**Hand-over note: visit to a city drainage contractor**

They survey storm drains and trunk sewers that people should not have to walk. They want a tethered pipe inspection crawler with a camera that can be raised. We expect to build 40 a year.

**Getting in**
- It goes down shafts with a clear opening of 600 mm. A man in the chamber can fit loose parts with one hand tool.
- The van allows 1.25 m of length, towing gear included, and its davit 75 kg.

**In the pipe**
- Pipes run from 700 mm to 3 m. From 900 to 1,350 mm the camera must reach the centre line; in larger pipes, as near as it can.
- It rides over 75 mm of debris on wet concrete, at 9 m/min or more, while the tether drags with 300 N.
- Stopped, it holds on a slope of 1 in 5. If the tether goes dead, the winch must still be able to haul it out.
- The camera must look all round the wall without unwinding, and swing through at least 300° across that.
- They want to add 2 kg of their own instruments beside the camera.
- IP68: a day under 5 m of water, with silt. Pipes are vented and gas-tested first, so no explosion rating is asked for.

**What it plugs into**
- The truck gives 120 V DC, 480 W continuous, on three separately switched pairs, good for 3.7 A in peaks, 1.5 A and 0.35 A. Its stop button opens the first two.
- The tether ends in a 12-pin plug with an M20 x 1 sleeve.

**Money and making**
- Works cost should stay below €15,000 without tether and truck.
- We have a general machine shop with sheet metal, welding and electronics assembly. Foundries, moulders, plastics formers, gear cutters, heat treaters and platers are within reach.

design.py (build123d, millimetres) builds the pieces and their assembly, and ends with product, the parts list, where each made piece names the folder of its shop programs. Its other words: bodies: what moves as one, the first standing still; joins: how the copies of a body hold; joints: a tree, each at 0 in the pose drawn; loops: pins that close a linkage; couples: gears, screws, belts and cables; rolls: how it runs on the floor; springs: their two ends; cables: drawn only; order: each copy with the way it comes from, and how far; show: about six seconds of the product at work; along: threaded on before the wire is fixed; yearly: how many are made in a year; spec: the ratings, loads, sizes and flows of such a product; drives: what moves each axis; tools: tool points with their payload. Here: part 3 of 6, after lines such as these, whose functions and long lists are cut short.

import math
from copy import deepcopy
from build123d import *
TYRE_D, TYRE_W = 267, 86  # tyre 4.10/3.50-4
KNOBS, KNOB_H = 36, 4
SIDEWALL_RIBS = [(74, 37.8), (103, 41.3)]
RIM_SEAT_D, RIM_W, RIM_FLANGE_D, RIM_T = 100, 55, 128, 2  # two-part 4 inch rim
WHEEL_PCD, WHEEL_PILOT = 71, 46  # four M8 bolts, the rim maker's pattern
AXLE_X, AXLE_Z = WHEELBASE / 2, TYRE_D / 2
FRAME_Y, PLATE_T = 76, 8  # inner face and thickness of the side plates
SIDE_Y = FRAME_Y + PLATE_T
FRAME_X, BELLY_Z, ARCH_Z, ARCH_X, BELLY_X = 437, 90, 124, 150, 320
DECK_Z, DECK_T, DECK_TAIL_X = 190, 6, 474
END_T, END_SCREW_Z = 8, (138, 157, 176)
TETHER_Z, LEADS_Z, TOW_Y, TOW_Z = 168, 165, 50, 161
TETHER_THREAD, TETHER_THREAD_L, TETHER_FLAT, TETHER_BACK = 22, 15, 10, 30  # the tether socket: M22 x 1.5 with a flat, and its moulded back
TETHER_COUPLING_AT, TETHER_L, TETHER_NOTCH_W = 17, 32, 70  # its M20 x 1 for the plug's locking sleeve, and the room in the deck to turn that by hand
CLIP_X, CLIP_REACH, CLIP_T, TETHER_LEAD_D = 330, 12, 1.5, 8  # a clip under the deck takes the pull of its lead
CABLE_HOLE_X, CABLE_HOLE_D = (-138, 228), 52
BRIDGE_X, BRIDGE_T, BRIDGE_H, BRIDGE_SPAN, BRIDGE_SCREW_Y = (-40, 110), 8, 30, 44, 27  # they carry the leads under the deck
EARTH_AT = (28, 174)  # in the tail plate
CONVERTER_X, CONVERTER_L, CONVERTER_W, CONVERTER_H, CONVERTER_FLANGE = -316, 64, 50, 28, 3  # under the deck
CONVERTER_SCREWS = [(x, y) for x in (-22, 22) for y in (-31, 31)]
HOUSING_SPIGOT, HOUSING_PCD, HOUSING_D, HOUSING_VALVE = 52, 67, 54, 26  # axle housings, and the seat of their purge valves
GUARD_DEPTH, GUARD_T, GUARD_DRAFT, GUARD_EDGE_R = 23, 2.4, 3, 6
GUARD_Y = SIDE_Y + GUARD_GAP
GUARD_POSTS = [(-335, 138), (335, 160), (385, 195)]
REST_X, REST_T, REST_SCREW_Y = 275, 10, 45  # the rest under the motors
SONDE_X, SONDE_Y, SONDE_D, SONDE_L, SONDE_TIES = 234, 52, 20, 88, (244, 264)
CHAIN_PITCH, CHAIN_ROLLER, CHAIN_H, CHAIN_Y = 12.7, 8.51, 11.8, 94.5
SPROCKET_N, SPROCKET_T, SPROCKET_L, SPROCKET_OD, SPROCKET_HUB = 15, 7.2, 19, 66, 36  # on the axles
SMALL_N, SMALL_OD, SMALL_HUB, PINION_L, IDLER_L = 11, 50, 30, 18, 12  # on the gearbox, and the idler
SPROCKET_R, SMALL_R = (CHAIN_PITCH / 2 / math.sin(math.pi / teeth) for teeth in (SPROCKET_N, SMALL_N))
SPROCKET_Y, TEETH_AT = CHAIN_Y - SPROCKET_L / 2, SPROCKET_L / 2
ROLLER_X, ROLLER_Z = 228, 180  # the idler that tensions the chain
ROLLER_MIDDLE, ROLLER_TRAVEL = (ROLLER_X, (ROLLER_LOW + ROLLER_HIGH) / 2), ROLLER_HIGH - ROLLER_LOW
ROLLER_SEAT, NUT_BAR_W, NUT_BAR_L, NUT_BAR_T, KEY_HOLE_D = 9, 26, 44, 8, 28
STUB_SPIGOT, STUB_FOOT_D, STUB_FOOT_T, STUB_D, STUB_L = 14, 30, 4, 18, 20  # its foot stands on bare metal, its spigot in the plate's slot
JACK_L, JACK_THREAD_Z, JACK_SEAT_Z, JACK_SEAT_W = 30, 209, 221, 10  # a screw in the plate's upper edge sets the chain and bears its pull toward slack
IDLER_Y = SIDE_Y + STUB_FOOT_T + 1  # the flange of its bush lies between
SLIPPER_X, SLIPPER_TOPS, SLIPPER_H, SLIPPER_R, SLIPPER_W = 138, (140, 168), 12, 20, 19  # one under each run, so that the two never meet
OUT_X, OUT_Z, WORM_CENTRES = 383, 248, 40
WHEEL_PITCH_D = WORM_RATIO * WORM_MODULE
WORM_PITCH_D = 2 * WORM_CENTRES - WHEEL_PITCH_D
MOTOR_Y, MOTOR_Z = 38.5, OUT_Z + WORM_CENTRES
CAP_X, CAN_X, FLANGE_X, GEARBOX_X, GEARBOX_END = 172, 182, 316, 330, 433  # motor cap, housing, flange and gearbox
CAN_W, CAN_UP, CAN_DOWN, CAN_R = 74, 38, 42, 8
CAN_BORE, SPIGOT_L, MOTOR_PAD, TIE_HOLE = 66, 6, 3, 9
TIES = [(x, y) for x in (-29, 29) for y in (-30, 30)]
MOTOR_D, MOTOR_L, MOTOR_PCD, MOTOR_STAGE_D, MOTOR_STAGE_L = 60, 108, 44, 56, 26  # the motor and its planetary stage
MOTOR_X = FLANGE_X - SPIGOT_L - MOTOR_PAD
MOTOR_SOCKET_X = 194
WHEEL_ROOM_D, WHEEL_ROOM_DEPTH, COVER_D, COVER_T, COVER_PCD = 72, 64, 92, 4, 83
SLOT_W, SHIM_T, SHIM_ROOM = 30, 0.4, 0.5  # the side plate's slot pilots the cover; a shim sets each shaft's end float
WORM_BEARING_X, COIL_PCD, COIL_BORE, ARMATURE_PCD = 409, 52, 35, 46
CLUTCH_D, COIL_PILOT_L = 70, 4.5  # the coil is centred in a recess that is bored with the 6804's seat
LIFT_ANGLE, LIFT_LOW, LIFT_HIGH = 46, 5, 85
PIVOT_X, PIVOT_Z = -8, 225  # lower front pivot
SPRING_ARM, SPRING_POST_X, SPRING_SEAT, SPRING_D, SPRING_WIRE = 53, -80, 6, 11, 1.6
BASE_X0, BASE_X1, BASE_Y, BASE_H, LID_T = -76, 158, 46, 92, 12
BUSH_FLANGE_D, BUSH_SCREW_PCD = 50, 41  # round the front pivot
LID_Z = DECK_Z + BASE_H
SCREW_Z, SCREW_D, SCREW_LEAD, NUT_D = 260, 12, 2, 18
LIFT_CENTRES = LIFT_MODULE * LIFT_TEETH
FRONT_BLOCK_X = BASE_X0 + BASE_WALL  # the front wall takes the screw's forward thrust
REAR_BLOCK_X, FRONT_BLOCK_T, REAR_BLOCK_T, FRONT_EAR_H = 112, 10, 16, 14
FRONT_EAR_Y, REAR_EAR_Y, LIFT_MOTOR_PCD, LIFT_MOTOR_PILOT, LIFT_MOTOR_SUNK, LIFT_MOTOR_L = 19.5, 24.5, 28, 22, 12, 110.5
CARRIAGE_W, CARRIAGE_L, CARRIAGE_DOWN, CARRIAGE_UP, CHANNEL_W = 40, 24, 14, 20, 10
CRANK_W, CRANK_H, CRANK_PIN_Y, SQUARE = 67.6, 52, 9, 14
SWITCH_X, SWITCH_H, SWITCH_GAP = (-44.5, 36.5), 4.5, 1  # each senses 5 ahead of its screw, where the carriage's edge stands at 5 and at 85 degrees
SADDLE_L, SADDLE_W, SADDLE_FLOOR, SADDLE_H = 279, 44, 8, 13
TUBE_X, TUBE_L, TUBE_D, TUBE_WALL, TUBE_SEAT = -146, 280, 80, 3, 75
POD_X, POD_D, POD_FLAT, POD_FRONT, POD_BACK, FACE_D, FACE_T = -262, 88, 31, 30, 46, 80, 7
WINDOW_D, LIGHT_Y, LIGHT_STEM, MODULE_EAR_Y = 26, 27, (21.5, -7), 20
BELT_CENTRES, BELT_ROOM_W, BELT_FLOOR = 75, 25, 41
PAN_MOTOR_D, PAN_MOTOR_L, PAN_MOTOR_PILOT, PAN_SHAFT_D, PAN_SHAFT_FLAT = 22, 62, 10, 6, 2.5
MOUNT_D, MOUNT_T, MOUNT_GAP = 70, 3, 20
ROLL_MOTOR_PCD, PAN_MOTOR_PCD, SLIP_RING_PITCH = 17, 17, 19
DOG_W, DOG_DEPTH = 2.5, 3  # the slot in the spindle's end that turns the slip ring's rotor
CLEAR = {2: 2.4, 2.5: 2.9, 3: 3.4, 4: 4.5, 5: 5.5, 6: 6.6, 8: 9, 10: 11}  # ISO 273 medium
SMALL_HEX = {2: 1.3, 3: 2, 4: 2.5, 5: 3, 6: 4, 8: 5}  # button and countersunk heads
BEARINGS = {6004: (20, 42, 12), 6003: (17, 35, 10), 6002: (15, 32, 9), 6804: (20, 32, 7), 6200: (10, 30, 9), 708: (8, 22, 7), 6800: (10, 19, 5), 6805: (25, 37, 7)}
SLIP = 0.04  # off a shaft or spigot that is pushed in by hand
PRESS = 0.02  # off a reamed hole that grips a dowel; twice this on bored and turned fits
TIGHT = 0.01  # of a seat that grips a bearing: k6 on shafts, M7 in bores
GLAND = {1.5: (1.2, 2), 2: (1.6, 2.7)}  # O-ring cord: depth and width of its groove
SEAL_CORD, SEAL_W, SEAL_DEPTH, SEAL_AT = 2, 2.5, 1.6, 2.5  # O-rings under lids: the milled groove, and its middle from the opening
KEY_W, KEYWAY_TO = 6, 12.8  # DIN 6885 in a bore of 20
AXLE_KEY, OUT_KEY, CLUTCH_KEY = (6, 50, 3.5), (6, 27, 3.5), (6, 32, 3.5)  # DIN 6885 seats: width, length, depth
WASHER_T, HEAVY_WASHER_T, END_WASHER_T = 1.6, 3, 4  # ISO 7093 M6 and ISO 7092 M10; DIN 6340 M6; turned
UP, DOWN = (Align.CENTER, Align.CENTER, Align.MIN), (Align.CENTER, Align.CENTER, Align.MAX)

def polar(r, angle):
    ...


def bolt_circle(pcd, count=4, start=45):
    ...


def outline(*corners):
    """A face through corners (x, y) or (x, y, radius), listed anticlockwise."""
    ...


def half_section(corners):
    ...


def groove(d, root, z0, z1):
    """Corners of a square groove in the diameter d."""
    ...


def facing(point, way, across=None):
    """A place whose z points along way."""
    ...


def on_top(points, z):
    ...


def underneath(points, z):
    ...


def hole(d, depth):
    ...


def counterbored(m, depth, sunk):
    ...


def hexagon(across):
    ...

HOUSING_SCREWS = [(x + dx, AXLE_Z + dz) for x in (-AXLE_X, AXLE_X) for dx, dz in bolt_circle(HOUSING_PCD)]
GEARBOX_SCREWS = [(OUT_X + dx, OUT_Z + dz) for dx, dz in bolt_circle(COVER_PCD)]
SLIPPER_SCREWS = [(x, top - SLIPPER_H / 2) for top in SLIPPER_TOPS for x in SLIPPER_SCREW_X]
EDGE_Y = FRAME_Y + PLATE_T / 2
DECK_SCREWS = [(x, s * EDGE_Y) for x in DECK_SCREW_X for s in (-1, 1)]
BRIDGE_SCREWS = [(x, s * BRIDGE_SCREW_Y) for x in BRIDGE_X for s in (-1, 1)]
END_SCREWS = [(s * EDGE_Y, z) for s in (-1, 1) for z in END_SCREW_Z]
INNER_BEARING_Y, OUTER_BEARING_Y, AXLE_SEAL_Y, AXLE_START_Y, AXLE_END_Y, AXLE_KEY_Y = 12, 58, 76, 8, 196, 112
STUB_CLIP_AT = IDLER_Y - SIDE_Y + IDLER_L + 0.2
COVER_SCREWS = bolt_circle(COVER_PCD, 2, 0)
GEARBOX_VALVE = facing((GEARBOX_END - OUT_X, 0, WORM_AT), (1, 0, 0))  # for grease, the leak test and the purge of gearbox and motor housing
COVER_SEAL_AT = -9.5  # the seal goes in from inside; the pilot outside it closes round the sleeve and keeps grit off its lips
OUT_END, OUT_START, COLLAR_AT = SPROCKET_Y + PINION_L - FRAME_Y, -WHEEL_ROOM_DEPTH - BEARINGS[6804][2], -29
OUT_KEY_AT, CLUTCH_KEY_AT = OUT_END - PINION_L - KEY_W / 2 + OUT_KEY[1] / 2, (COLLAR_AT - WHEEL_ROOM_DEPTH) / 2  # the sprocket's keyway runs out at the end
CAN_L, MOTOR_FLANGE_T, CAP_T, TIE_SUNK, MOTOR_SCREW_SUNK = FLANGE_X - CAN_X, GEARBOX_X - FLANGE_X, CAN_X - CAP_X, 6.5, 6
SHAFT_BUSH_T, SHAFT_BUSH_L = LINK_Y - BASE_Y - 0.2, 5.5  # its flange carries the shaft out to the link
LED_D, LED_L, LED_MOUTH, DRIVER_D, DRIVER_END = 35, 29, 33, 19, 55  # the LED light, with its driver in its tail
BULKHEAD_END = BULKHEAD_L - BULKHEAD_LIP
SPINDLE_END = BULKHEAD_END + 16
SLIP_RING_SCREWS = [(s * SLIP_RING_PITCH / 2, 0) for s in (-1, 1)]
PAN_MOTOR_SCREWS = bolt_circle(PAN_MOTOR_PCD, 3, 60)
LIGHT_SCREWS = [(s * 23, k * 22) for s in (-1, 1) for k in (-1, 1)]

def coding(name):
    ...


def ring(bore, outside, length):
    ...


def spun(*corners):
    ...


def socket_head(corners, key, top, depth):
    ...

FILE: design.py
def make_button_screw(m, length):
    head, high = {3: 5.7, 4: 7.6, 5: 9.5, 6: 10.5, 8: 14}[m], 0.55 * m
    with BuildPart() as screw:
        with BuildSketch(Plane.XZ):
            with BuildLine():
                Polyline((0.2 * head, high), (0, high), (0, -length), (0.4 * m, -length), (m / 2, 0.1 * m - length), (m / 2, 0), (head / 2, 0), (head / 2, 0.15 * high))
                RadiusArc((0.2 * head, high), (head / 2, 0.15 * high), 0.6 * head)
            make_face()
        revolve(axis=Axis.Z)
        extrude(Plane.XY.offset(high) * hexagon(SMALL_HEX[m]), -0.65 * high, mode=Mode.SUBTRACT)
    return screw.part


def make_countersunk_screw(m, length):
    return socket_head([(0, -length), (m, -length, 0.1 * m), (m, -0.62 * m), (2.24 * m, 0), (0, 0)], SMALL_HEX[m], 0, 0.44 * m)


def make_set_screw(m, length):
    return socket_head([(0, -length), (m, -length, 0.12 * m), (m, 0), (0, 0)], m / 2, 0, 0.4 * length)


SHOULDER_L, FITTED_L = 16, 10


def make_shoulder_screw():  # ISO 7379
    return socket_head([(0, -13), (8, -13, 0.8), (8, -2.8), (6.25, -2.8), (6.25, 0), (9.98, 0), (9.98, SHOULDER_L), (16, SHOULDER_L), (16, SHOULDER_L + 7, 0.8), (0, SHOULDER_L + 7)],
                       5, SHOULDER_L + 7, 4.2)


def make_fitted_screw():  # ISO 7379
    return socket_head([(0, -9.5), (5, -9.5, 0.5), (5, -2), (3.9, -2), (3.9, 0), (5.98, 0), (5.98, FITTED_L), (10, FITTED_L), (10, FITTED_L + 4.5, 0.5), (0, FITTED_L + 4.5)],
                       3, FITTED_L + 4.5, 2.5)


def with_hexagon(corners, across, z0, z1, bore=0):
    with BuildPart() as part:
        revolve(half_section(corners), Axis.Z)
        extrude(Plane.XY.offset(z0) * hexagon(across), z1 - z0)
        if bore:
            Cylinder(bore / 2, 200, mode=Mode.SUBTRACT)
    return part.part


def make_wheel_bolt():  # DIN 6921 M8 x 16
    return with_hexagon([(0, -16), (8, -16, 0.8), (8, 0), (17, 0), (17, 1.2), (12, 2.6), (0, 2.6)], 13, 1.2, 8)


def make_tie_nut():  # ISO 4032 M5
    return with_hexagon([(0, 0), (7, 0), (7, 4.7), (0, 4.7)], 8, 0, 4.7, 5)


def make_lock_nut():  # ISO 4035 M8
    return with_hexagon([(0, 0), (12, 0), (12, 4), (0, 4)], 13, 0, 4, 8)


def make_tie_rod():
    return spun((0, -165), (5, -165, 0.6), (5, 0), (0, 0))


def make_dowel(d, length):
    return spun((0, 0), (d, 0, 0.5), (d, length, 0.5), (0, length))


def make_o_ring(bore, cord):
    with BuildPart() as part:
        Torus((bore + cord) / 2, cord / 2)
    return part.part


def make_seal(line):
    """An O-ring as it lies in its groove, whose mouth is on z = 0."""
    path = line.wire().translate((0, 0, -SEAL_DEPTH / 2))
    with BuildPart() as seal:
        with BuildSketch(Plane(path @ 0, z_dir=path % 0)):
            Circle(SEAL_CORD / 2)
        sweep(path=path)
    return seal.part


def make_inner_ring(number):
    bore, outside, width = BEARINGS[number]
    return ring(bore, bore + 0.32 * (outside - bore), width)


def make_outer_ring(number):
    bore, outside, width = BEARINGS[number]
    inside = bore + 0.32 * (outside - bore) + 0.2
    return spun((inside, 0), (outside, 0, 0.3), (outside, width, 0.3), (inside, width))


def make_shaft_circlip(root, thick, lug, band_w, eye, wide, gap):  # DIN 471
    inner, across = root / 2, (gap + wide) / 2
    with BuildPart() as clip:
        with BuildSketch() as face:
            with Locations((0, 0.2 * band_w)):
                Circle(inner + 0.8 * band_w)
            with Locations((-across, -0.6 * inner), (across, -0.6 * inner)):
                Rectangle(wide, inner + lug, align=(Align.CENTER, Align.MAX))
            Circle(inner + lug, mode=Mode.INTERSECT)
            Circle(inner, mode=Mode.SUBTRACT)
            Rectangle(gap, inner + 2 * lug, align=(Align.CENTER, Align.MAX), mode=Mode.SUBTRACT)
            fillet(face.vertices(), 0.15 * band_w)
            down = math.sqrt((inner + lug - eye) ** 2 - across**2)
            with Locations((-across, -down), (across, -down)):
                Circle(eye / 2, mode=Mode.SUBTRACT)
        extrude(amount=thick)
    return clip.part


def make_bore_circlip(root, thick, lug, band_w, eye, gap):  # DIN 472
    outer = root / 2
    reach, across = outer - lug + eye, gap / 2 + eye
    turn = math.asin(across / reach)
    with BuildPart() as clip:
        with BuildSketch() as face:
            Circle(outer + band_w)
            with Locations((0, -0.2 * band_w)):
                Circle(outer - 0.8 * band_w, mode=Mode.SUBTRACT)
            with Locations(Rot(0, 0, math.degrees(turn)) * Pos(-gap / 4, -outer)):
                Rectangle(2 * eye + gap / 2, 2 * lug)
            mirror(about=Plane.YZ)
            Circle(outer, mode=Mode.INTERSECT)
            Rectangle(gap, 2 * outer, align=(Align.CENTER, Align.MAX), mode=Mode.SUBTRACT)
            fillet(face.vertices(), 0.2 * band_w)
            with Locations(*[(s * across, -reach * math.cos(turn)) for s in (-1, 1)]):
                Circle(eye / 2, mode=Mode.SUBTRACT)
        extrude(amount=thick)
    return clip.part


def make_shaft_seal(shaft, outside):
    """Two sprung lips back to back on a middle web: water presses the outer one shut, the gas inside the inner one."""
    half = [(shaft + 2, 3.5), (shaft + 1.6, 2.2), (shaft, 1), (shaft + 1.4, 0.3), (shaft + 4, 0.3), (shaft + 4, 2.7), (outside - 3, 2.7), (outside - 3, 0), (outside, 0, 0.4)]
    return spun(*half, *[(d, 7 - z, *c) for d, z, *c in reversed(half[1:])])


def make_key(width, length, round_ends=True):
    with BuildPart() as key:
        with BuildSketch():
            (SlotOverall if round_ends else Rectangle)(length, width)
        extrude(amount=width)
    return key.part


def make_bush(bore, outside, length, flange, lip):
    """The flange's seat lies on z = 0, the barrel below it."""
    return spun((bore + 0.06, lip - length), (outside, lip - length, 0.3), (outside, 0), (flange, 0), (flange, lip), (bore + 0.06, lip))


def make_standoff(length, stud):
    with BuildPart() as standoff:
        extrude(hexagon(5.5), length)
        Cylinder(1.5, stud, align=DOWN)
        with Locations((0, 0, length)):
            hole(3, 9)
    return standoff.part


# ================================================================ bought units
def tyre_section(grow):
    """The carcass from bead to bead; grown, the envelope of the tread."""
    crown, wide, bead = TYRE_D / 2 - KNOB_H + grow, TYRE_W / 2, RIM_W / 2
    shoulder_r, shoulder_z = 119 + 0.9 * grow, 34 + 0.8 * grow
    with BuildSketch(Plane.XZ) as section:
        with BuildLine():
            ThreePointArc((shoulder_r, -shoulder_z), (crown, 0), (shoulder_r, shoulder_z))
            for s in (-1, 1):
                Polyline((RIM_SEAT_D / 2, 0), (RIM_SEAT_D / 2, s * bead), (61, s * bead), (66, s * 32))
                ThreePointArc((66, s * 32), (82, s * (wide - 1.3)), (102, s * (wide - 1)))
                ThreePointArc((102, s * (wide - 1)), (111 + 0.4 * grow, s * (39 + 0.55 * grow)), (shoulder_r, s * shoulder_z))
        make_face()
    return section.sketch


def tyre_inside(inset):
    with BuildSketch(Plane.XZ) as section:
        with Locations((89, 0)):
            RectangleRounded(68 - 2 * inset, TYRE_W - 14 - 2 * inset, 32 - inset)
    return section.sketch


def make_tyre():
    with BuildPart() as envelope:
        revolve(tyre_section(KNOB_H), Axis.Z)
    with BuildPart() as tread:  # one pitch: five rows of six-sided studs and four shoulder bars
        for row in range(-2, 3):
            with BuildSketch(Plane.YZ.rotated((0, 0, (90 + 180 * (row % 2)) / KNOBS)).offset(TYRE_D / 2 - 16)):
                with Locations((0, 11 * row)):
                    Polygon((-10, 0), (-4.5, -4.8), (4.5, -4.8), (10, 0), (4.5, 4.8), (-4.5, 4.8), align=None)
            extrude(amount=18)
        with Locations(*[Rot(0, 0, k * 90 / KNOBS) * Pos(117, 0, s * 37.5) for k in (1, 3) for s in (-1, 1)]):
            Box(22, 6, 16)
        add(envelope.part, mode=Mode.INTERSECT)
    with BuildPart() as tyre:
        revolve(tyre_section(0), Axis.Z)
        with BuildSketch(Plane.XZ):  # two ribs on each sidewall
            with Locations(*[(r, s * z) for r, z in SIDEWALL_RIBS for s in (-1, 1)]):
                Rectangle(2, 3)
        revolve(axis=Axis.Z)
        revolve(tyre_inside(0), Axis.Z, mode=Mode.SUBTRACT)
        Cylinder(64, RIM_W - 24, mode=Mode.SUBTRACT)  # open between the beads
        add([deepcopy(stud).moved(place) for place in PolarLocations(0, KNOBS) for stud in tread.part.solids()], clean=False)
    return tyre.part


def make_inner_tube():
    with BuildPart() as tube:
        revolve(tyre_inside(0.3), Axis.Z)
        revolve(tyre_inside(1.8), Axis.Z, mode=Mode.SUBTRACT)
    return tube.part


def make_tyre_valve():
    with BuildPart() as valve:
        with BuildLine(Plane.XZ) as path:
            FilletPolyline((55.3, 1.6), (42, 1.6), (37, 30), radius=6)
        with BuildSketch(Plane.YZ.offset(55.3)):
            with Locations((0, 1.6)):
                Circle(3.4)
        sweep(path=path.line)
    return valve.part


def make_rim():
    seat, lip, bead, t = RIM_SEAT_D / 2, RIM_FLANGE_D / 2, RIM_W / 2, RIM_T
    with BuildPart() as rim:
        revolve(Plane.XZ * outline((WHEEL_PILOT / 2 + 0.15, 0), (seat, 0, 4), (seat, bead), (lip - 1, bead, 5), (lip, bead + 8), (lip - t, bead + 8), (lip - 1 - t, bead + t, 3),
                                   (seat - t, bead + t, 2), (seat - t, t, 2), (WHEEL_PILOT / 2 + 0.15, t)), Axis.Z)
        mirror(about=Plane.XY)  # two pressed halves, spot-welded
        with Locations(*on_top(bolt_circle(WHEEL_PCD), t)):
            hole(8.5, 2 * t)
        with Locations((seat - 4, 0)):
            Box(18, 9, 14, mode=Mode.SUBTRACT)  # for the valve
    return rim.part


def tangents(wheels):
    """For a band that runs anticlockwise round wheels (x, y, radius; negative if it runs on the band's back): its heading as it leaves each."""
    return [math.atan2(b[1] - a[1], b[0] - a[0]) - math.asin((b[2] - a[2]) / math.dist(a[:2], b[:2])) for a, b in zip(wheels, wheels[1:] + wheels[:1])]


def on_wheel(wheel, heading, grow=0.0):
    return wheel[0] + (wheel[2] + grow) * math.sin(heading), wheel[1] - (wheel[2] + grow) * math.cos(heading)

def band(wheels, thick):
    """The section of a belt or strap that lies round wheels."""
    ways = tangents(wheels)
    with BuildSketch() as face:
        for grow, mode in ((thick, Mode.ADD), (0, Mode.SUBTRACT)):
            with BuildLine():
                for k, wheel in enumerate(wheels):
                    come, go = ways[k - 1], ways[k]
                    ThreePointArc(on_wheel(wheel, come, grow), on_wheel(wheel, come + (go - come) % math.tau / 2, grow), on_wheel(wheel, go, grow))
                    Line(on_wheel(wheel, go, grow), on_wheel(wheels[(k + 1) % len(wheels)], go, grow))
            make_face(mode=mode)
    return face.sketch


_ride = CHAIN_H / 2 + 0.6
CHAIN_WHEELS = [(-AXLE_X, AXLE_Z, SPROCKET_R), *[(s * SLIPPER_X, SLIPPER_TOPS[0] - SLIPPER_R, -SLIPPER_R - _ride) for s in (-1, 1)], (AXLE_X, AXLE_Z, SPROCKET_R),
                (OUT_X, OUT_Z, SMALL_R), (ROLLER_X, ROLLER_Z, -SMALL_R), *[(s * SLIPPER_X, SLIPPER_TOPS[1] - SLIPPER_R, SLIPPER_R + _ride) for s in (1, -1)]]


def chain_pins():
    """Where the pins lie, and for each wheel the angle of a pin on it."""
    ways, runs = tangents(CHAIN_WHEELS), []
    for k, wheel in enumerate(CHAIN_WHEELS):
        turn = math.copysign((math.copysign(1, wheel[2]) * (ways[k] - ways[k - 1])) % math.tau, wheel[2])
        runs.append((abs(turn) / 2 / math.asin(CHAIN_PITCH / 2 / abs(wheel[2])), k, turn))
        runs.append((math.dist(on_wheel(wheel, ways[k]), on_wheel(CHAIN_WHEELS[(k + 1) % len(CHAIN_WHEELS)], ways[k])) / CHAIN_PITCH, k, None))
    total = sum(run[0] for run in runs)
    links, pins, seated = 2 * round(total / 2), [], {}
    for n in range(links):
        left = n * total / links
        for pitches, k, turn in runs:
            if left < pitches:
                break
            left -= pitches
        if turn is None:
            x, y = on_wheel(CHAIN_WHEELS[k], ways[k])
            pins.append(Vector(x + left * CHAIN_PITCH * math.cos(ways[k]), y + left * CHAIN_PITCH * math.sin(ways[k])))
        else:
            heading = ways[k - 1] + turn * left / pitches
            pins.append(Vector(on_wheel(CHAIN_WHEELS[k], heading)))
            seated[k] = math.degrees(heading) - math.copysign(90, turn)
    return pins, seated


def make_chain():
    def link(z0, z1, d, length):
        with BuildPart() as part:
            with BuildSketch(Plane.XY.offset(z0), Plane.XY.offset(-z1)):
                SlotCenterToCenter(CHAIN_PITCH, CHAIN_H)
                with Locations((0, 11), (0, -11)):
                    Circle(6.35, mode=Mode.SUBTRACT)
            extrude(amount=z1 - z0)
            with GridLocations(CHAIN_PITCH, 0, 2, 1):
                Cylinder(d / 2, length)
                if d == CHAIN_ROLLER:
                    Cylinder(2.3, 2 * length, mode=Mode.SUBTRACT)
        return part.part.solid()

    pins, links = chain_pins()[0], (link(3.9, 5.65, CHAIN_ROLLER, 7.8), link(5.7, 7.25, 4.45, 17))
    return Part([links[k % 2].moved(Location((p + q) / 2, (0, 0, math.degrees(math.atan2(q.Y - p.Y, q.X - p.X))))) for k, (p, q) in enumerate(zip(pins, pins[1:] + pins[:1]))])


def motor_case(corners, shaft, screws, m, depth):
    """A motor's face lies on z = 0, its shaft points to +z."""
    with BuildPart() as case:
        revolve(half_section(corners), Axis.Z)
        with Locations((0, 0, -12)):
            Cylinder(shaft / 2 + 0.05, 20, align=UP, mode=Mode.SUBTRACT)
        with Locations(*screws):
            hole(m, depth)
    return case.part


def motor_shaft(d, length, flat, flat_length):
    with BuildPart() as shaft:
        revolve(half_section([(0, -11.9), (d, -11.9), (d, length, 0.3), (0, length)]), Axis.Z)
        with Locations((flat + d / 2, 0, length)):
            Box(d, d, flat_length, align=DOWN, mode=Mode.SUBTRACT)
    return shaft.part


def d_bore(d, flat, z0, z1):
    with BuildSketch(Plane.XY.offset(z0)) as face:
        Circle(d / 2)
        with Locations((flat + d / 2, 0)):
            Rectangle(d, d, mode=Mode.SUBTRACT)
    return extrude(face.sketch, z1 - z0, mode=Mode.PRIVATE)


def make_drive_motor():
    return motor_case([(0, -MOTOR_L), (44, -MOTOR_L, 2), (44, 8 - MOTOR_L), (MOTOR_D, 8 - MOTOR_L, 2), (MOTOR_D, -MOTOR_STAGE_L, 1), (MOTOR_STAGE_D, -MOTOR_STAGE_L), (MOTOR_STAGE_D, 0, 1),
                       (24 - SLIP, 0), (24 - SLIP, 2), (0, 2)], 8, bolt_circle(MOTOR_PCD, start=0), 4, 9)


def make_drive_motor_shaft():
    return motor_shaft(8, 24, 3, 19)


def make_worm():  # teeth not drawn
    shoulder, middle, journal = GEARBOX_X + SPIGOT_L - MOTOR_X, OUT_X - MOTOR_X, WORM_BEARING_X - MOTOR_X
    with BuildPart() as worm:
        revolve(half_section([(0, 6), (15 + TIGHT, 6, 0.5), (15 + TIGHT, shoulder), (19, shoulder), (19, shoulder + 4), (14, shoulder + 4), (14, middle - 16),
                              (WORM_PITCH_D - 0.2, middle - 16, 1), (WORM_PITCH_D - 0.2, middle + 16, 1), (14, middle + 16),
                              (14, journal), (10 - TIGHT, journal), (10 - TIGHT, journal + 9, 0.4), (0, journal + 9)]), Axis.Z)
        add(d_bore(8.02, 3.02, 6, 25), mode=Mode.SUBTRACT)
    return worm.part


# Worm wheel and clutch are drawn like the output shaft.
COIL_FACE, AIR_GAP, CLUTCH_FACE, RELEASE, ARMATURE_AT, CARRIER_T = -53.3, 0.3, -50.5, 1, -43, 4
WHEEL_BORE, WHEEL_FACE, WHEEL_SUNK = 30, -32, 2.8
WHEEL_DOWELS = bolt_circle(ARMATURE_PCD, 3, 30)  # they carry the torque from the wheel to the armature; the screws only hold the two together


def make_worm_wheel():  # it turns freely on the rotor's hub while the clutch is open; teeth not drawn
    bore, rim, end = WHEEL_BORE + SLIP, WHEEL_PITCH_D - 0.2, COLLAR_AT - 0.2
    with BuildPart() as wheel:
        revolve(half_section([(bore, ARMATURE_AT), (rim, ARMATURE_AT, 0.5), (rim, WHEEL_FACE, 0.5), (36, WHEEL_FACE), (36, end), (bore, end)]), Axis.Z)
        with Locations(*on_top(bolt_circle(ARMATURE_PCD, 3, 60), WHEEL_FACE)):
            counterbored(4, WHEEL_FACE - ARMATURE_AT, WHEEL_SUNK)
        with Locations(*on_top(WHEEL_DOWELS, WHEEL_FACE)):
            hole(6 - PRESS, WHEEL_FACE - ARMATURE_AT)  # dowels, reamed
    return wheel.part


def make_clutch_coil():
    with BuildPart() as coil:
        revolve(half_section([(COIL_BORE, -WHEEL_ROOM_DEPTH), (CLUTCH_D - SLIP, -WHEEL_ROOM_DEPTH, 1), (CLUTCH_D - SLIP, COIL_FACE), (COIL_BORE, COIL_FACE)]), Axis.Z)
        with Locations(*on_top(bolt_circle(COIL_PCD, 2, 90), COIL_FACE)):
            counterbored(4, 12, 4)
    return coil.part


def make_clutch_rotor():  # its hub is held between the shaft's collar and the inner ring of the 6804
    bore, hub, nose, disc, step = 20 + PRESS, COIL_BORE - 0.4, -WHEEL_ROOM_DEPTH, COIL_FACE + AIR_GAP, ARMATURE_AT - 0.1
    with BuildPart() as rotor:
        revolve(half_section([(bore, nose), (23.6, nose), (23.6, nose + 0.5), (hub, nose + 0.5), (hub, disc), (CLUTCH_D, disc), (CLUTCH_D, CLUTCH_FACE), (hub, CLUTCH_FACE), (hub, step),
                              (WHEEL_BORE, step), (WHEEL_BORE, COLLAR_AT), (bore, COLLAR_AT)]), Axis.Z)
        with Locations((KEYWAY_TO / 2, 0, CLUTCH_KEY_AT)):
            Box(KEYWAY_TO, KEY_W, 40, mode=Mode.SUBTRACT)
    return rotor.part


def make_clutch_armature():
    """Drawn closed. Only its carrier is dowelled and screwed to the worm wheel; three sprung pins draw the toothed plate back to it, out of mesh, when the coil is off."""
    carrier = ARMATURE_AT - CARRIER_T
    with BuildPart() as armature:
        for d, z0, z1 in ((CLUTCH_D, CLUTCH_FACE, carrier - RELEASE), (58, carrier, ARMATURE_AT)):
            revolve(half_section([(COIL_BORE, z0), (d, z0), (d, z1), (COIL_BORE, z1)]), Axis.Z)
        with Locations(*on_top(bolt_circle(ARMATURE_PCD, 3, 0), carrier)):
            Cylinder(3, RELEASE, align=DOWN)
        with Locations(*on_top(bolt_circle(ARMATURE_PCD, 3, 60), ARMATURE_AT)):
            hole(4, CARRIER_T)
        with Locations(*on_top(WHEEL_DOWELS, ARMATURE_AT)):
            hole(6, CARRIER_T)  # dowels, reamed
    return armature.part


def make_lift_motor():
    return motor_case([(0, -LIFT_MOTOR_L), (30, -LIFT_MOTOR_L, 1), (30, 12 - LIFT_MOTOR_L), (35.6, 12 - LIFT_MOTOR_L, 1), (35.6, -41), (36, -41), (36, 0, 0.4),
                       (LIFT_MOTOR_PILOT - SLIP, 0), (LIFT_MOTOR_PILOT - SLIP, 2.5), (0, 2.5)], 8, bolt_circle(LIFT_MOTOR_PCD), 3, 7)


def make_lift_motor_shaft():
    return motor_shaft(8, 20, 3, 15)


SCREW_X = FRONT_BLOCK_X + FRONT_BLOCK_T  # the lead screw's front shoulder
SCREW_L = REAR_BLOCK_X - SCREW_X


def make_lead_screw():  # Tr12 x 2, whose root of 9.5 stands above its journals; thread not drawn
    journal = 8 + TIGHT / 2  # k5
    with BuildPart() as screw:
        revolve(half_section([(0, -7), (journal, -7, 0.4), (journal, 0), (SCREW_D, 0, 0.3), (SCREW_D, SCREW_L, 0.3), (journal, SCREW_L), (journal, SCREW_L + 7),
                              (8 - TIGHT, SCREW_L + 8), (8 - TIGHT, SCREW_L + 34, 0.4), (0, SCREW_L + 34)]), Axis.Z)
        with Locations((7, 0, SCREW_L + 34)):
            Box(8, 8, 12, align=DOWN, mode=Mode.SUBTRACT)
    return screw.part


def make_lead_nut():
    return spun((SCREW_D + 0.1, 0), (NUT_D + 4, 0), (NUT_D + 4, 3), (NUT_D, 3), (NUT_D, CARRIAGE_L, 0.4), (SCREW_D + 0.1, CARRIAGE_L))


def make_limit_switch():
    with BuildPart() as switch:
        Box(16, 8, SWITCH_H, align=UP)
        with Locations((0, 0, SWITCH_H)):
            counterbored(3, SWITCH_H, 3)
    return switch.part


def make_spring_post():
    return with_hexagon([(0, -6), (5, -6, 0.5), (5, 0), (8, 0), *groove(8, 4, SPRING_SEAT - 1, SPRING_SEAT + 1), (8, 10, 0.5), (0, 10)], 8, 0, 0.5)


def make_rubber_rest():
    return spun((0, -6), (6, -6, 0.6), (6, 0), (25, 0), (25, 30, 2), (0, 30))


def make_grommet():
    d, under = CABLE_HOLE_D, -DECK_T - 1.5
    return spun((d - 5, under, 0.8), (d + 4, under, 1), (d + 4, -DECK_T), (d, -DECK_T), (d, 0), (d + 6, 0), (d + 6, 1.5, 0.6), (d - 5, 1.5, 0.8))


def make_blind_grommet():
    d, under = KEY_HOLE_D, -GUARD_T - 1.2
    return spun((0, 0), (d - 4, 0), (d - 4, under), (d + 3, under, 0.8), (d + 3, -GUARD_T), (d, -GUARD_T), (d, 0), (d + 4, 0), (d + 4, 1.5, 1), (0, 1.5))


def make_converter():
    with BuildPart() as converter:
        with BuildSketch():
            RectangleRounded(CONVERTER_L, CONVERTER_W + 22, 4)
            with Locations(*CONVERTER_SCREWS):
                Circle(CLEAR[4] / 2, mode=Mode.SUBTRACT)
        extrude(amount=CONVERTER_FLANGE)
        with BuildSketch():
            RectangleRounded(CONVERTER_L, CONVERTER_W, 4)
        extrude(amount=CONVERTER_H)
    return converter.part


TERMINAL_T, TERMINAL_L = 0.8, 17.8


def make_ring_terminal():
    with BuildPart() as terminal:
        with BuildSketch():
            Circle(4.75)
            with Locations((4, 0)):
                Rectangle(7, 3.4)
            Circle(2.65, mode=Mode.SUBTRACT)
        extrude(amount=TERMINAL_T)
        with BuildSketch(Plane.YZ.offset(6.5)):
            with Locations((0, 2)):
                Circle(2)
                Circle(1.2, mode=Mode.SUBTRACT)
        extrude(amount=TERMINAL_L - 6.5)
    return terminal.part


def make_purge_valve():
    return with_hexagon([(0, -6), (6, -6, 0.6), (6, 0), (7.6, 0), (7.6, 9), (9.5, 9), (9.5, 17, 1), (0, 17)], 10, 0, 4)


def make_towing_eye():  # DIN 580 M8
    with BuildPart() as eye:
        revolve(half_section([(0, -13), (8, -13, 0.8), (8, 0), (20, 0), (20, 3), (14, 7), (0, 7)]), Axis.Z)
        with Locations(Location((0, 0, 18), (90, 0, 0))):
            Torus(14, 3.9)
    return eye.part


def connector_keys(name, width, mode):
    (_, _, _, insert, _), angle, _ = coding(name)
    with Locations(*[Rot(0, 0, turn) * Pos(insert / 2, 0, 6) for turn in (0, angle)]):
        Box(width, width, 7, align=UP, mode=mode)


def make_panel_socket(name):  # it is aimed first and then locked by its sealing nut, which is drawn in one with it
    mount, coupling, _, insert, across = coding(name)[0]
    with BuildPart() as socket:
        add(with_hexagon([(0, -8), (mount, -8, 0.6), (mount, 4), (coupling, 4), (coupling, 13, 0.5), (insert + 0.2, 13), (insert + 0.2, 6), (0, 6)] if coupling > mount else
                         [(0, -8), (mount, -8, 0.6), (mount, 13, 0.5), (insert + 0.2, 13), (insert + 0.2, 6), (0, 6)], across, 0, 4))
        connector_keys(name, 1.4, Mode.ADD)
    return socket.part


def make_tether_socket():  # its back is moulded over its lead and its earth wire
    _, coupling, _, insert, _ = coding("Tether")[0]
    with BuildPart() as socket:
        revolve(half_section([(0, -TETHER_BACK), (11, -TETHER_BACK), (20, -17), (20, -3), (28, -3, 0.5), (28, 0), (TETHER_THREAD, 0), (TETHER_THREAD, TETHER_THREAD_L, 0.5),
                              (coupling - 1.5, TETHER_THREAD_L), (coupling - 1.5, TETHER_COUPLING_AT), (coupling, TETHER_COUPLING_AT), (coupling, TETHER_L, 0.5),
                              (insert + 0.2, TETHER_L), (insert + 0.2, TETHER_L - 7), (0, TETHER_L - 7)]), Axis.Z)
        with Locations((0, TETHER_FLAT, 0)):
            Box(TETHER_THREAD, 3, TETHER_THREAD_L, align=(Align.CENTER, Align.MIN, Align.MIN), mode=Mode.SUBTRACT)
        with Locations((0, 0, TETHER_L - 13)):
            connector_keys("Tether", 1.4, Mode.ADD)
    return socket.part


def make_tether_nut():
    return with_hexagon([(0, 0), (26, 0), (26, 5), (0, 5)], 27, 0, 5, TETHER_THREAD)


def make_tether_cap():  # it seals the socket while the tether is off, and is as large as the plug's locking sleeve
    coupling = coding("Tether")[0][1]
    return spun((coupling, TETHER_COUPLING_AT + 1, 0.5), (32, TETHER_COUPLING_AT + 1, 1), (32, TETHER_L + 4, 1.5), (0, TETHER_L + 4), (0, TETHER_L), (coupling, TETHER_L))


def make_cable_clip():
    """Its tab lies on z = 0, with the screw at the origin; the lead runs along x."""
    r = TETHER_LEAD_D / 2 + CLIP_T
    with BuildPart() as clip:
        with BuildSketch(Plane.YZ):
            with Locations((CLIP_REACH, r)):
                Circle(r)
            with Locations((-6, 0)):
                Rectangle(CLIP_REACH + 6, CLIP_T, align=Align.MIN)
            with Locations((CLIP_REACH, r)):
                Circle(TETHER_LEAD_D / 2 + 0.05, mode=Mode.SUBTRACT)
        extrude(amount=6, both=True)
        with Locations((0, 0, CLIP_T)):
            hole(CLEAR[4], CLIP_T)
    return clip.part


def make_plug_nut(name):
    _, coupling, nut, insert, _ = coding(name)[0]
    return spun((coupling, 5), (nut, 5, 0.6), (nut, 16, 0.6), (insert, 16), (insert, 13), (coupling, 13))


PLUG_ELBOW, PLUG_ARM, PLUG_END = 23, 32, 40
ANGLED = ("Motor", "Lift", "Converter")


def make_plug(name):
    _, _, nut, insert, _ = coding(name)[0]
    with BuildPart() as plug:
        with Locations((0, 0, 6)):
            Cylinder(insert / 2, 10, align=UP)
        connector_keys(name, 1.6, Mode.SUBTRACT)
        if name.startswith(ANGLED):
            revolve(half_section([(0, 16), (13.5, 16), (13.5, PLUG_ELBOW + 7, 2.5), (0, PLUG_ELBOW + 7)]), Axis.Z)
            with Locations(Location((0, 0, PLUG_ELBOW), (0, 90, 0))):
                add(spun((0, 0), (12.5, 0), (12.5, 20), (9, PLUG_ARM), (0, PLUG_ARM)))
        else:
            revolve(half_section([(0, 16), (insert + 3, 16), (insert + 3, 24), (9, PLUG_END), (0, PLUG_END)]), Axis.Z)
    return plug.part


def make_gland(thread, cable):
    return with_hexagon([(0, -7), (thread, -7, 0.5), (thread, 0), (thread + 1, 0), (thread + 1, 10, 1.5), (0, 10)], thread + 2, 0, 3.5, cable)


def make_band_clamp():
    low = -TUBE_D / 2 - SADDLE_FLOOR + 1
    wheels = [(0, 0, TUBE_D / 2), (1 - SADDLE_W / 2, low, 1), (SADDLE_W / 2 - 1, low, 1)]
    way = tangents(wheels)[0]
    with BuildPart() as clamp:
        extrude(band(wheels, 0.7), 6, both=True)
        with Locations(facing((*on_wheel(wheels[0], way, 5), 0), (-math.cos(way), -math.sin(way), 0))):
            Cylinder(4.9, 18, align=DOWN)  # worm housing
            add(with_hexagon([(0, -1), (5, -1), (5, 3), (0, 3)], 7, 3, 8))
    return clamp.part


def make_sonde():
    return spun((0, -40), (13, -40, 2), (15, -22), (17, -22), (17, 0), (SONDE_D, 0, 1), (SONDE_D, SONDE_L - 22), (SONDE_D - 3, SONDE_L - 22), (SONDE_D - 3, SONDE_L - 19), (SONDE_D, SONDE_L - 19), (SONDE_D, SONDE_L, 3), (0, SONDE_L))


def make_cable_tie():
    x, up, down = CAN_W / 2 - CAN_R, CAN_UP - CAN_R, CAN_R - CAN_DOWN
    with BuildPart() as tie:
        extrude(band([(x, down, CAN_R), (x, up, CAN_R), (SONDE_Y - MOTOR_Y, CAN_UP + SONDE_D / 2, SONDE_D / 2), (-x, up, CAN_R), (-x, down, CAN_R)], 1.2), 2.4, both=True)
    return tie.part


def make_led_light():
    return spun((0, 16), (12, 16), (LED_MOUTH, 0), (LED_D - SLIP, 0), (LED_D - SLIP, LED_L, 0.5), (DRIVER_D - 0.2, LED_L), (DRIVER_D - 0.2, DRIVER_END, 0.5), (0, DRIVER_END))


def make_roll_motor():
    return motor_case([(0, -62), (21.8, -62, 0.5), (21.8, -24), (22, -24), (22, 0, 0.3), (12, 0), (12, 2), (0, 2)], 4, bolt_circle(ROLL_MOTOR_PCD, 2, 0), 2, 4)


def make_roll_motor_shaft():
    return motor_shaft(4, 19, 1.5, 8)


def make_pan_motor():
    return motor_case([(0, -PAN_MOTOR_L), (17.8, -PAN_MOTOR_L, 0.5), (17.8, -38), (PAN_MOTOR_D, -38, 0.3), (PAN_MOTOR_D, 0, 0.3), (PAN_MOTOR_PILOT, 0), (PAN_MOTOR_PILOT, 1.5), (0, 1.5)],
                      PAN_SHAFT_D, PAN_MOTOR_SCREWS, 2, 4)


def make_pan_motor_shaft():
    return motor_shaft(PAN_SHAFT_D, 10, PAN_SHAFT_FLAT, PULLEY_W)


def make_slip_ring():
    with BuildPart() as stator:
        with BuildSketch():
            SlotCenterToCenter(SLIP_RING_PITCH, 7)
            with Locations(*SLIP_RING_SCREWS):
                Circle(CLEAR[2.5] / 2, mode=Mode.SUBTRACT)
        extrude(amount=2)
        Cylinder(6.2, 22, align=UP)
        Cylinder(4.05, 12, align=UP, mode=Mode.SUBTRACT)
    return stator.part


def make_slip_ring_rotor():  # it lies free in the spindle's bore, where the purge gas passes it, and two lugs turn it
    with BuildPart() as rotor:
        revolve(half_section([(0, -14), (7.5, -14, 0.4), (7.5, 0), (7.95, 0), (7.95, 11.9), (0, 11.9)]), Axis.Z)
        with Locations((0, 0, SPINDLE_END - DOG_DEPTH - BULKHEAD_END - MOUNT_GAP - MOUNT_T)):
            Box(DOG_W - 0.1, 13, DOG_DEPTH, align=UP)
    return rotor.part


def make_head_connector():
    with BuildPart() as connector:
        Box(10, 17, 4, align=UP)
    return connector.part


PULLEY_TEETH, BELT_PITCH, PULLEY_W = 22, 3, 7.5  # both alike, so that the whole pan is less than one turn of the motor's encoder; teeth not drawn
PULLEY_R, PULLEY_FLANGE_D = PULLEY_TEETH * BELT_PITCH / math.tau - 0.38, 23


def make_pulley(bore, flat):
    with BuildPart() as pulley:
        revolve(half_section([(0, 0), (PULLEY_FLANGE_D, 0), *groove(PULLEY_FLANGE_D, 2 * PULLEY_R, 0.6, PULLEY_W - 0.6), (PULLEY_FLANGE_D, PULLEY_W), (0, PULLEY_W)]), Axis.Z)
        add(d_bore(bore + SLIP, flat + SLIP / 2, 0, PULLEY_W), mode=Mode.SUBTRACT)
    return pulley.part


def make_pan_belt():
    with BuildPart() as belt:
        extrude(band([(0, 0, PULLEY_R), (BELT_CENTRES, 0, PULLEY_R)], 1.2), 3, both=True)
    return belt.part


def make_zoom_block():
    with BuildPart() as block:
        with BuildSketch():
            RectangleRounded(32, 32, 3)
        extrude(amount=-52)
        with BuildSketch():
            SlotCenterToCenter(2 * MODULE_EAR_Y, 6)
            with GridLocations(2 * MODULE_EAR_Y, 0, 2, 1):
                Circle(CLEAR[2] / 2, mode=Mode.SUBTRACT)
        extrude(amount=-2.4)
        Cylinder(10, 2.5, align=UP)  # lens
    return block.part


def make_pod_light():
    with BuildPart() as light:
        with BuildSketch():
            Circle(FACE_D / 2 - 1.5)
            with Locations((17 + FACE_D / 2, 0)):
                Rectangle(FACE_D, 2 * POD_FLAT - 4, mode=Mode.INTERSECT)
        extrude(amount=4)
        with Locations(*on_top([(LIGHT_Y, -9), (LIGHT_Y, 9)], 4)):
            Cone(3, 7, 3, align=DOWN, mode=Mode.SUBTRACT)  # reflectors
        with Locations(*on_top(LIGHT_SCREWS[2:], 4)):
            counterbored(2, 4, 1)
        with Locations(LIGHT_STEM):
            Cylinder(2, FACE_T, align=DOWN)  # its lead leaves through this stem
    return light.part


# ================================================================ where each copy stands, in the order of assembly
# Every screw without a lock of its own is set with medium thread locker; the captive tandem bolts get anti-seize paste.
# Gearboxes, screw drive and O-rings are greased. Each of the seven sealed rooms is leak-tested through its valve and left with 0.5 bar of dry nitrogen.
PLACES, BODIES, JOINS, ORDER, FASTENERS = {}, {"frame": []}, [], [], {}
SIDES = {-1: "left", 1: "right"}
SCREW_KINDS = {"Cap": "ISO4762", "Button": "ISO7380", "Countersunk": "ISO10642", "Set": "ISO4026"}
FLIP = Rot(180, 0, 0)
X, Y, Z = Vector(1, 0, 0), Vector(0, 1, 0), Vector(0, 0, 1)


def side(s, x, y, z, turn=0):
    """On the left (s = -1) or the right (s = 1), with its own z pointing outward."""
    cos, sin = polar(1, turn)
    return facing((x, s * y, z), (0, s, 0), (cos, 0, sin))


def flat(s, x, y, z, thick, turn=0):
    """A plate that lies the same way round on both sides; y is its inner face."""
    return side(-1, x, y if s < 0 else -y - thick, z, turn)


def along(x, y, z):
    """Its own z points to the tail, its y up."""
    return facing((x, y, z), X, Y)


def up(z):
    return Pos(0, 0, z)


def out_of(place):
    return Plane(place).z_dir


def listed(vector):
    return [round(v, 4) + 0.0 for v in Vector(vector)]


def new(piece, place, body="frame"):
    PLACES.setdefault(piece, []).append(place)
    name = f"{piece}-{len(PLACES[piece])}"
    BODIES.setdefault(body, []).append(name)
    return name


def put(steps, names, way=None, travel=0, **words):
    steps.append({"put": [names] if isinstance(names, str) else names, **({} if way is None else {"from": listed(way), "travel": travel}), **words})
    return names


def fit(steps, piece, place, body="frame", travel=0, way=None, on=None, how="press", **words):
    """One copy that comes against its own z, or along it if travel is negative."""
    name = new(piece, place, body)
    if travel and way is None:
        way = out_of(place) * math.copysign(1, travel)
    if on:
        JOINS.append([name, on, how])
    return put(steps, name, way, abs(travel), **words)


def group(name, steps):
    steps.append({"group": name, "steps": []})
    return steps[-1]["steps"]


def screws(steps, kind, m, length, places, body="frame"):
    piece, ways = f"{kind} screw M{m}x{length}", {}
    FASTENERS[piece] = {"bought": f"{SCREW_KINDS[kind]} M{m}x{length}", "finish": "stainless steel"}
    for place in places:
        ways.setdefault(tuple(listed(out_of(place))), []).append(new(piece, place, body))
    for way, names in ways.items():
        put(steps, names, way, length + 1)
    return [name for names in ways.values() for name in names]


def bearing(steps, number, place, travel, shaft, housing):
    rings = [new(f"Bearing {number} inner ring", place, shaft), new(f"Bearing {number} outer ring", place, housing)]
    return put(steps, rings, out_of(place) * math.copysign(1, travel), abs(travel))


def seal(steps, piece, face, body="frame"):
    return fit(steps, piece, face, body, 5)


def o_ring(steps, size, place, body="frame", travel=0):
    return fit(steps, f"O-ring {size}", place, body, travel, **({} if travel else {"in_place": "opened"}))


def plugged(name, socket, body="frame"):
    """The plug of a panel socket, with its nut; gives the point where its lead leaves, and the way."""
    put(ORDER, [new(name + " plug", socket, body), new(name + " nut", socket, body)], out_of(socket), 12)
    frame = Plane(socket)
    if name.startswith(ANGLED):
        return frame.from_local_coords((PLUG_ARM, 0, PLUG_ELBOW)), frame.x_dir
    return frame.from_local_coords((0, 0, PLUG_END)), frame.z_dir


# ---------------------------------------------------------------- chassis
fit(ORDER, "Left side plate", side(-1, 0, FRAME_Y, 0))
for x, turn in ((-AXLE_X, 0), (AXLE_X, 180)):
    place = side(-1, x, 0, AXLE_Z, turn)
    fit(ORDER, "Axle housing", place, travel=-12)
    fit(ORDER, "Purge valve", place * facing((HOUSING_VALVE, 0, 0), X), travel=8)
screws(ORDER, "Countersunk", 5, 20, [side(-1, x, SIDE_Y, z) for x, z in HOUSING_SCREWS])
fit(ORDER, "Right side plate", side(1, 0, FRAME_Y, 0), travel=12)
screws(ORDER, "Countersunk", 5, 20, [side(1, x, SIDE_Y, z) for x, z in HOUSING_SCREWS])
NOSE, TAIL = facing((-FRAME_X, 0, 0), -X, -Y), along(FRAME_X, 0, 0)
fit(ORDER, "Nose plate", NOSE, travel=10)
steps = group("tail plate", ORDER)
fit(steps, "Tail plate", TAIL)
fit(steps, "Tether socket", TAIL * Pos(0, TETHER_Z), travel=-34)  # from inside, so that no plug has to pass its hole
fit(steps, "Tether nut", TAIL * Pos(0, TETHER_Z, END_T), travel=26)
fit(steps, "Tether cap", TAIL * Pos(0, TETHER_Z), travel=16)
put(ORDER, "@tail plate", X, 35)
screws(ORDER, "Button", 4, 16, [place * at for place in (NOSE, TAIL) for at in on_top(END_SCREWS, END_T)])
for s in SIDES:
    fit(ORDER, "Towing eye", TAIL * Pos(s * TOW_Y, TOW_Z, END_T), travel=15)
    fit(ORDER, "Lock nut", TAIL * Pos(s * TOW_Y, TOW_Z) * FLIP, travel=6)
EARTH = TAIL * facing((*EARTH_AT, 0), -Z, -Y)
fit(ORDER, "Ring terminal", EARTH, travel=5)
fit(ORDER, "Spring washer", EARTH * up(TERMINAL_T), travel=5)
screws(ORDER, "Cap", 5, 8, [EARTH * up(TERMINAL_T + 0.5)])
fit(ORDER, "Deck", up(DECK_Z - DECK_T), travel=120)
screws(ORDER, "Button", 4, 12, on_top(DECK_SCREWS, DECK_Z))
fit(ORDER, "Motor rest", along(REST_X - REST_T / 2, 0, DECK_Z), travel=20, way=Z)
screws(ORDER, "Cap", 5, 16, underneath([(REST_X, s * REST_SCREW_Y) for s in SIDES], DECK_Z - DECK_T))
for x in CABLE_HOLE_X:
    fit(ORDER, "Grommet", Pos(x, 0, DECK_Z), travel=10, on="Deck-1", how="snap")
for x in BRIDGE_X:
    fit(ORDER, "Cable bridge", along(x - BRIDGE_T / 2, 0, DECK_Z - DECK_T), travel=10, way=-Z)
screws(ORDER, "Cap", 4, 35, underneath(BRIDGE_SCREWS, DECK_Z - DECK_T - BRIDGE_H))
CONVERTER = Pos(CONVERTER_X, 0, DECK_Z - DECK_T) * FLIP
fit(ORDER, "Converter", CONVERTER, travel=100)
screws(ORDER, "Cap", 4, 8, [CONVERTER * at for at in on_top(CONVERTER_SCREWS, CONVERTER_FLANGE)])
CLIP = Pos(CLIP_X, CLIP_REACH, DECK_Z - DECK_T) * FLIP
fit(ORDER, "Cable clip", CLIP, travel=100)
screws(ORDER, "Cap", 4, 8, [CLIP * up(CLIP_T)])

# ---------------------------------------------------------------- axles
SEATED = chain_pins()[1]
TOOTH, SMALL_TOOTH = 360 / SPROCKET_N, 360 / SMALL_N
AXLES = {(s, end): side(s, x, 0, AXLE_Z, SEATED[k] % TOOTH + teeth * TOOTH) for s in SIDES for end, x, k, teeth in (("front", -AXLE_X, 0, 0), ("rear", AXLE_X, 3, 2))}
SHAFTS, SPROCKETS, TYRES = {}, {}, {}
for (s, end), axle in AXLES.items():
    body = f"{SIDES[s]} {end} wheel"
    steps = group(f"{SIDES[s]} {end} axle", ORDER)
    shaft = SHAFTS[s, end] = fit(steps, "Axle", axle, body)
    for number, y, clip, thick in ((6004, OUTER_BEARING_Y, 20, 1.2), (6003, INNER_BEARING_Y, 17, 1)):
        JOINS.append([bearing(steps, number, axle * up(y), -y - 10, body, "frame")[0], shaft, "press"])
        fit(steps, f"Shaft circlip {clip}", axle * up(y - thick), body, -y, on=shaft, how="snap")
    put(ORDER, f"@{SIDES[s]} {end} axle", Y * s, 80)
    housing = f"Axle housing-{1 if end == 'front' else 2}"
    fit(ORDER, "Bore circlip 42", axle * up(OUTER_BEARING_Y + BEARINGS[6004][2]), travel=130, on=housing, how="snap")
    fit(ORDER, "Shaft seal 25x42", axle * up(AXLE_SEAL_Y), travel=125, on=housing)
    fit(ORDER, "Key 6x6x50", axle * facing((6.5, 0, AXLE_KEY_Y), X, Z), body, 5)
    SPROCKETS[s, end] = fit(ORDER, "Sprocket", axle * up(SPROCKET_Y), body, 115)

# ---------------------------------------------------------------- drive units
KEY_FLOOR = 10 + TIGHT - OUT_KEY[2]
MOTOR_SOCKETS = {s: facing((MOTOR_SOCKET_X, s * MOTOR_Y, MOTOR_Z - CAN_DOWN), -Z, (*polar(1, -s * 35), 0)) for s in SIDES}

for s, hand in SIDES.items():
    output, rotor = f"{hand} output", f"{hand} rotor"
    box, shaft_at = side(s, OUT_X, FRAME_Y, OUT_Z), side(s, OUT_X, FRAME_Y, OUT_Z, SEATED[4] % SMALL_TOOTH)
    motor, flange, can, cap = (along(x, s * MOTOR_Y, MOTOR_Z) for x in (MOTOR_X, FLANGE_X, CAN_X, CAP_X))
    unit = group(f"{hand} drive unit", ORDER)
    gearbox = fit(unit, f"{hand.title()} gearbox", box)
    JOINS.append([bearing(unit, 6200, along(WORM_BEARING_X, s * MOTOR_Y, MOTOR_Z), -90, rotor, "frame")[1], gearbox, "press"])
    fit(unit, "Purge valve", box * GEARBOX_VALVE, travel=8)
    fit(unit, "Bearing shim", box * up(OUT_START - SHIM_ROOM), travel=75)
    fit(unit, "Clutch coil", box, travel=70)
    screws(unit, "Cap", 4, 12, [box * at for at in on_top(bolt_circle(COIL_PCD, 2, 90), COIL_FACE - 4)])
    steps = group(f"{hand} output shaft", unit)
    shaft = fit(steps, "Output shaft", shaft_at, output)
    fit(steps, "Key 6x6x32", shaft_at * facing((KEY_FLOOR, 0, CLUTCH_KEY_AT), X, Z), output, 4)
    clutch = group(f"{hand} clutch", steps)
    fit(clutch, "Clutch rotor", shaft_at, output)
    fit(clutch, "Clutch armature", shaft_at, output, 25)
    wheel = fit(clutch, "Worm wheel", shaft_at, output, 16)
    for at in on_top(WHEEL_DOWELS, ARMATURE_AT - CARRIER_T + 0.2):
        fit(clutch, "Dowel 6x14", shaft_at * at, output, 18, on=wheel)
    screws(clutch, "Cap", 4, 12, [shaft_at * at for at in on_top(bolt_circle(ARMATURE_PCD, 3, 60), WHEEL_FACE - WHEEL_SUNK)], output)
    put(steps, f"@{hand} clutch", -Y * s, 45)
    for number, z, travel in ((6804, OUT_START, -10), (6004, -23, 55)):
        JOINS.append([bearing(steps, number, shaft_at * up(z), travel, output, "frame")[0], shaft, "press"])
    put(unit, f"@{hand} output shaft", Y * s, 75)
    o_ring(unit, "20x1.5", shaft_at * up(-11 + GLAND[1.5][1] / 2), output, 42)
    fit(unit, "Seal sleeve", shaft_at * up(-11), output, 42)
    o_ring(unit, "72x2", box * up(-COVER_T - GLAND[2][1] / 2), travel=35)
    steps = group(f"{hand} gearbox cover", unit)
    cover = fit(steps, "Gearbox cover", box)
    fit(steps, "Shaft seal 25x37", box * up(COVER_SEAL_AT), travel=-22, on=cover)
    put(unit, f"@{hand} gearbox cover", Y * s, 55)
    screws(unit, "Countersunk", 3, 10, [box * at for at in on_top(COVER_SCREWS, 0)])
    steps = group(f"{hand} motor", unit)
    fit(steps, "Motor flange", flange)
    put(steps, [new("Drive motor", motor), new("Drive motor shaft", motor, rotor)], -X, 30)
    screws(steps, "Cap", 4, 30, [flange * at for at in on_top(bolt_circle(MOTOR_PCD, start=0), MOTOR_FLANGE_T + SPIGOT_L - MOTOR_SCREW_SUNK)])
    front_bearing = flange * up(MOTOR_FLANGE_T + SPIGOT_L - BEARINGS[6002][2])
    fit(steps, "Bearing shim", front_bearing * up(-SHIM_ROOM), travel=12)
    bench = group(f"{hand} worm", steps)  # the 6002 is pressed on by its inner ring, up to the collar, with the worm on an anvil
    worm = fit(bench, "Worm", motor, rotor)
    JOINS.append([bearing(bench, 6002, front_bearing, -25, rotor, "frame")[0], worm, "press"])
    put(steps, f"@{hand} worm", X, 30)  # it slides onto the motor's flat and into the flange's seat
    o_ring(steps, "66x2", flange * up(MOTOR_FLANGE_T + GLAND[2][1] / 2), travel=90)
    put(unit, f"@{hand} motor", -X, 90)
    put(unit, [new("Tie rod", cap * at) for at in underneath(TIES, 1.5)], -X, 25)
    o_ring(unit, "66x2", flange * up(-GLAND[2][1] / 2), travel=-145)
    fit(unit, "Motor housing", can, travel=-145)
    fit(unit, "Motor inlet", MOTOR_SOCKETS[s], travel=10)
    o_ring(unit, "66x2", can * up(GLAND[2][1] / 2), travel=-12)
    fit(unit, "Motor cap", cap, travel=-14)
    put(unit, [new("Tie nut", cap * at) for at in underneath(TIES, TIE_SUNK)], -X, 8)
    if s > 0:
        sonde = along(SONDE_X, SONDE_Y, MOTOR_Z + CAN_UP + SONDE_D / 2)
        fit(unit, "Sonde", sonde, travel=10, way=Z)
        for x in SONDE_TIES:
            JOINS.append([fit(unit, "Cable tie", along(x, MOTOR_Y, MOTOR_Z), in_place="tied", on="Sonde-1", how="tie"), "Motor housing-2", "tie"])
    put(ORDER, f"@{hand} drive unit", Z, 170)
    screws(ORDER, "Countersunk", 5, 20, [side(s, x, SIDE_Y, z) for x, z in GEARBOX_SCREWS])
    fit(ORDER, "Key 6x6x18", shaft_at * facing((KEY_FLOOR, 0, OUT_END - PINION_L / 2), X, Z), output, 4)
    SPROCKETS[s, "output"] = fit(ORDER, "Drive sprocket", shaft_at * up(SPROCKET_Y - FRAME_Y), output, 22)
    fit(ORDER, "End washer", shaft_at * up(OUT_END), output, 5)
    screws(ORDER, "Countersunk", 6, 16, [shaft_at * up(OUT_END + END_WASHER_T)], output)
MOTOR_PLUGS = {s: plugged("Motor inlet", MOTOR_SOCKETS[s]) for s in SIDES}

# ---------------------------------------------------------------- chains and guards
for s, hand in SIDES.items():
    put(ORDER, [new("Chain slipper", side(s, 0, SIDE_Y, top, 0 if s < 0 else 180)) for top in SLIPPER_TOPS], Y * s, 10)
    screws(ORDER, "Cap", 4, 20, [side(s, x, SIDE_Y + SLIPPER_W - 5, z) for x, z in SLIPPER_SCREWS])
    roller = side(s, ROLLER_X, SIDE_Y, ROLLER_Z)
    steps = group(f"{hand} tensioner", ORDER)
    idler = side(s, ROLLER_X, IDLER_Y, ROLLER_Z, SEATED[5] % SMALL_TOOTH)
    SPROCKETS[s, "idler"] = fit(steps, "Idler sprocket", idler, f"{hand} idler")
    fit(steps, "Idler bush", idler * FLIP, f"{hand} idler", 14, on=SPROCKETS[s, "idler"])
    stub = fit(steps, "Roller stub", roller, travel=-20)
    fit(steps, "Shaft circlip 18", roller * up(STUB_CLIP_AT), travel=5, on=stub, how="snap")
    fit(ORDER, "Nut bar", roller * up(-PLATE_T - NUT_BAR_T), travel=40, way=-Z)
    put(ORDER, f"@{hand} tensioner", Y * s, 10)
    screws(ORDER, "Cap", 8, 25, [roller * up(ROLLER_SEAT)])
    fit(ORDER, "Chain", side(-1, 0, -s * CHAIN_Y, 0), in_place="wound")
    screws(ORDER, "Set", 4, JACK_L, [Pos(ROLLER_X, s * EDGE_Y, ROLLER_Z + STUB_SPIGOT / 2 + JACK_L)])
    put(ORDER, [new("Guard sleeve", side(s, x, SIDE_Y, z)) for x, z in GUARD_POSTS], Y * s, 25)
    guard = fit(ORDER, f"{hand.title()} chain guard", side(s, 0, GUARD_Y, 0), travel=120)
    fit(ORDER, "Blind grommet", side(s, ROLLER_X, GUARD_Y + GUARD_DEPTH, ROLLER_MIDDLE[1]), travel=6, on=guard, how="snap")  # the idler is loosened and locked through here
    put(ORDER, [new("Large washer", side(s, x, GUARD_Y + GUARD_DEPTH, z)) for x, z in GUARD_POSTS], Y * s, 5)
    screws(ORDER, "Button", 6, 35, [side(s, x, GUARD_Y + GUARD_DEPTH + WASHER_T, z) for x, z in GUARD_POSTS])

# ---------------------------------------------------------------- lift base
LINK_TURN = 180 - LIFT_ANGLE
PIVOT = side(-1, PIVOT_X, 0, PIVOT_Z, LINK_TURN)
lift = group("lift", ORDER)
base = fit(lift, "Lift base", up(DECK_Z))
crank = fit(lift, "Crank", side(-1, PIVOT_X, 0, PIVOT_Z), "front links", 80, Z)
fit(lift, "Cross shaft", PIVOT, "front links", 112)
for s in SIDES:
    fit(lift, "Dowel 6x30", Pos(PIVOT_X, s * CRANK_PIN_Y, PIVOT_Z - 15), "front links", 35, on=crank)
    o_ring(lift, "20x2", side(s, PIVOT_X, BASE_Y - SHAFT_BUSH_L - GLAND[2][1] / 2, PIVOT_Z), travel=24)
    bush = side(s, PIVOT_X, BASE_Y, PIVOT_Z)
    fit(lift, "Shaft bush", bush, travel=22, on=base)
    screws(lift, "Countersunk", 3, 12, [bush * at for at in on_top(bolt_circle(BUSH_SCREW_PCD), SHAFT_BUSH_T)])
seal(lift, "Lift lid seal", up(LID_Z))

steps = group("screw drive", lift)
FRONT_BLOCK, REAR_BLOCK, CARRIAGE = (along(x, 0, SCREW_Z) for x in (FRONT_BLOCK_X, REAR_BLOCK_X, PIVOT_X))
LIFT_MOTOR = REAR_BLOCK * Pos(0, -LIFT_CENTRES, LIFT_MOTOR_SUNK)
rear_block = fit(steps, "Rear screw block", REAR_BLOCK)
put(steps, [new("Lift motor", LIFT_MOTOR), new("Lift motor shaft", LIFT_MOTOR * Rot(0, 0, -90), "lift rotor")], -X, 25)
screws(steps, "Countersunk", 3, 10, [REAR_BLOCK * Pos(x, y - LIFT_CENTRES, REAR_BLOCK_T) for x, y in bolt_circle(LIFT_MOTOR_PCD)])
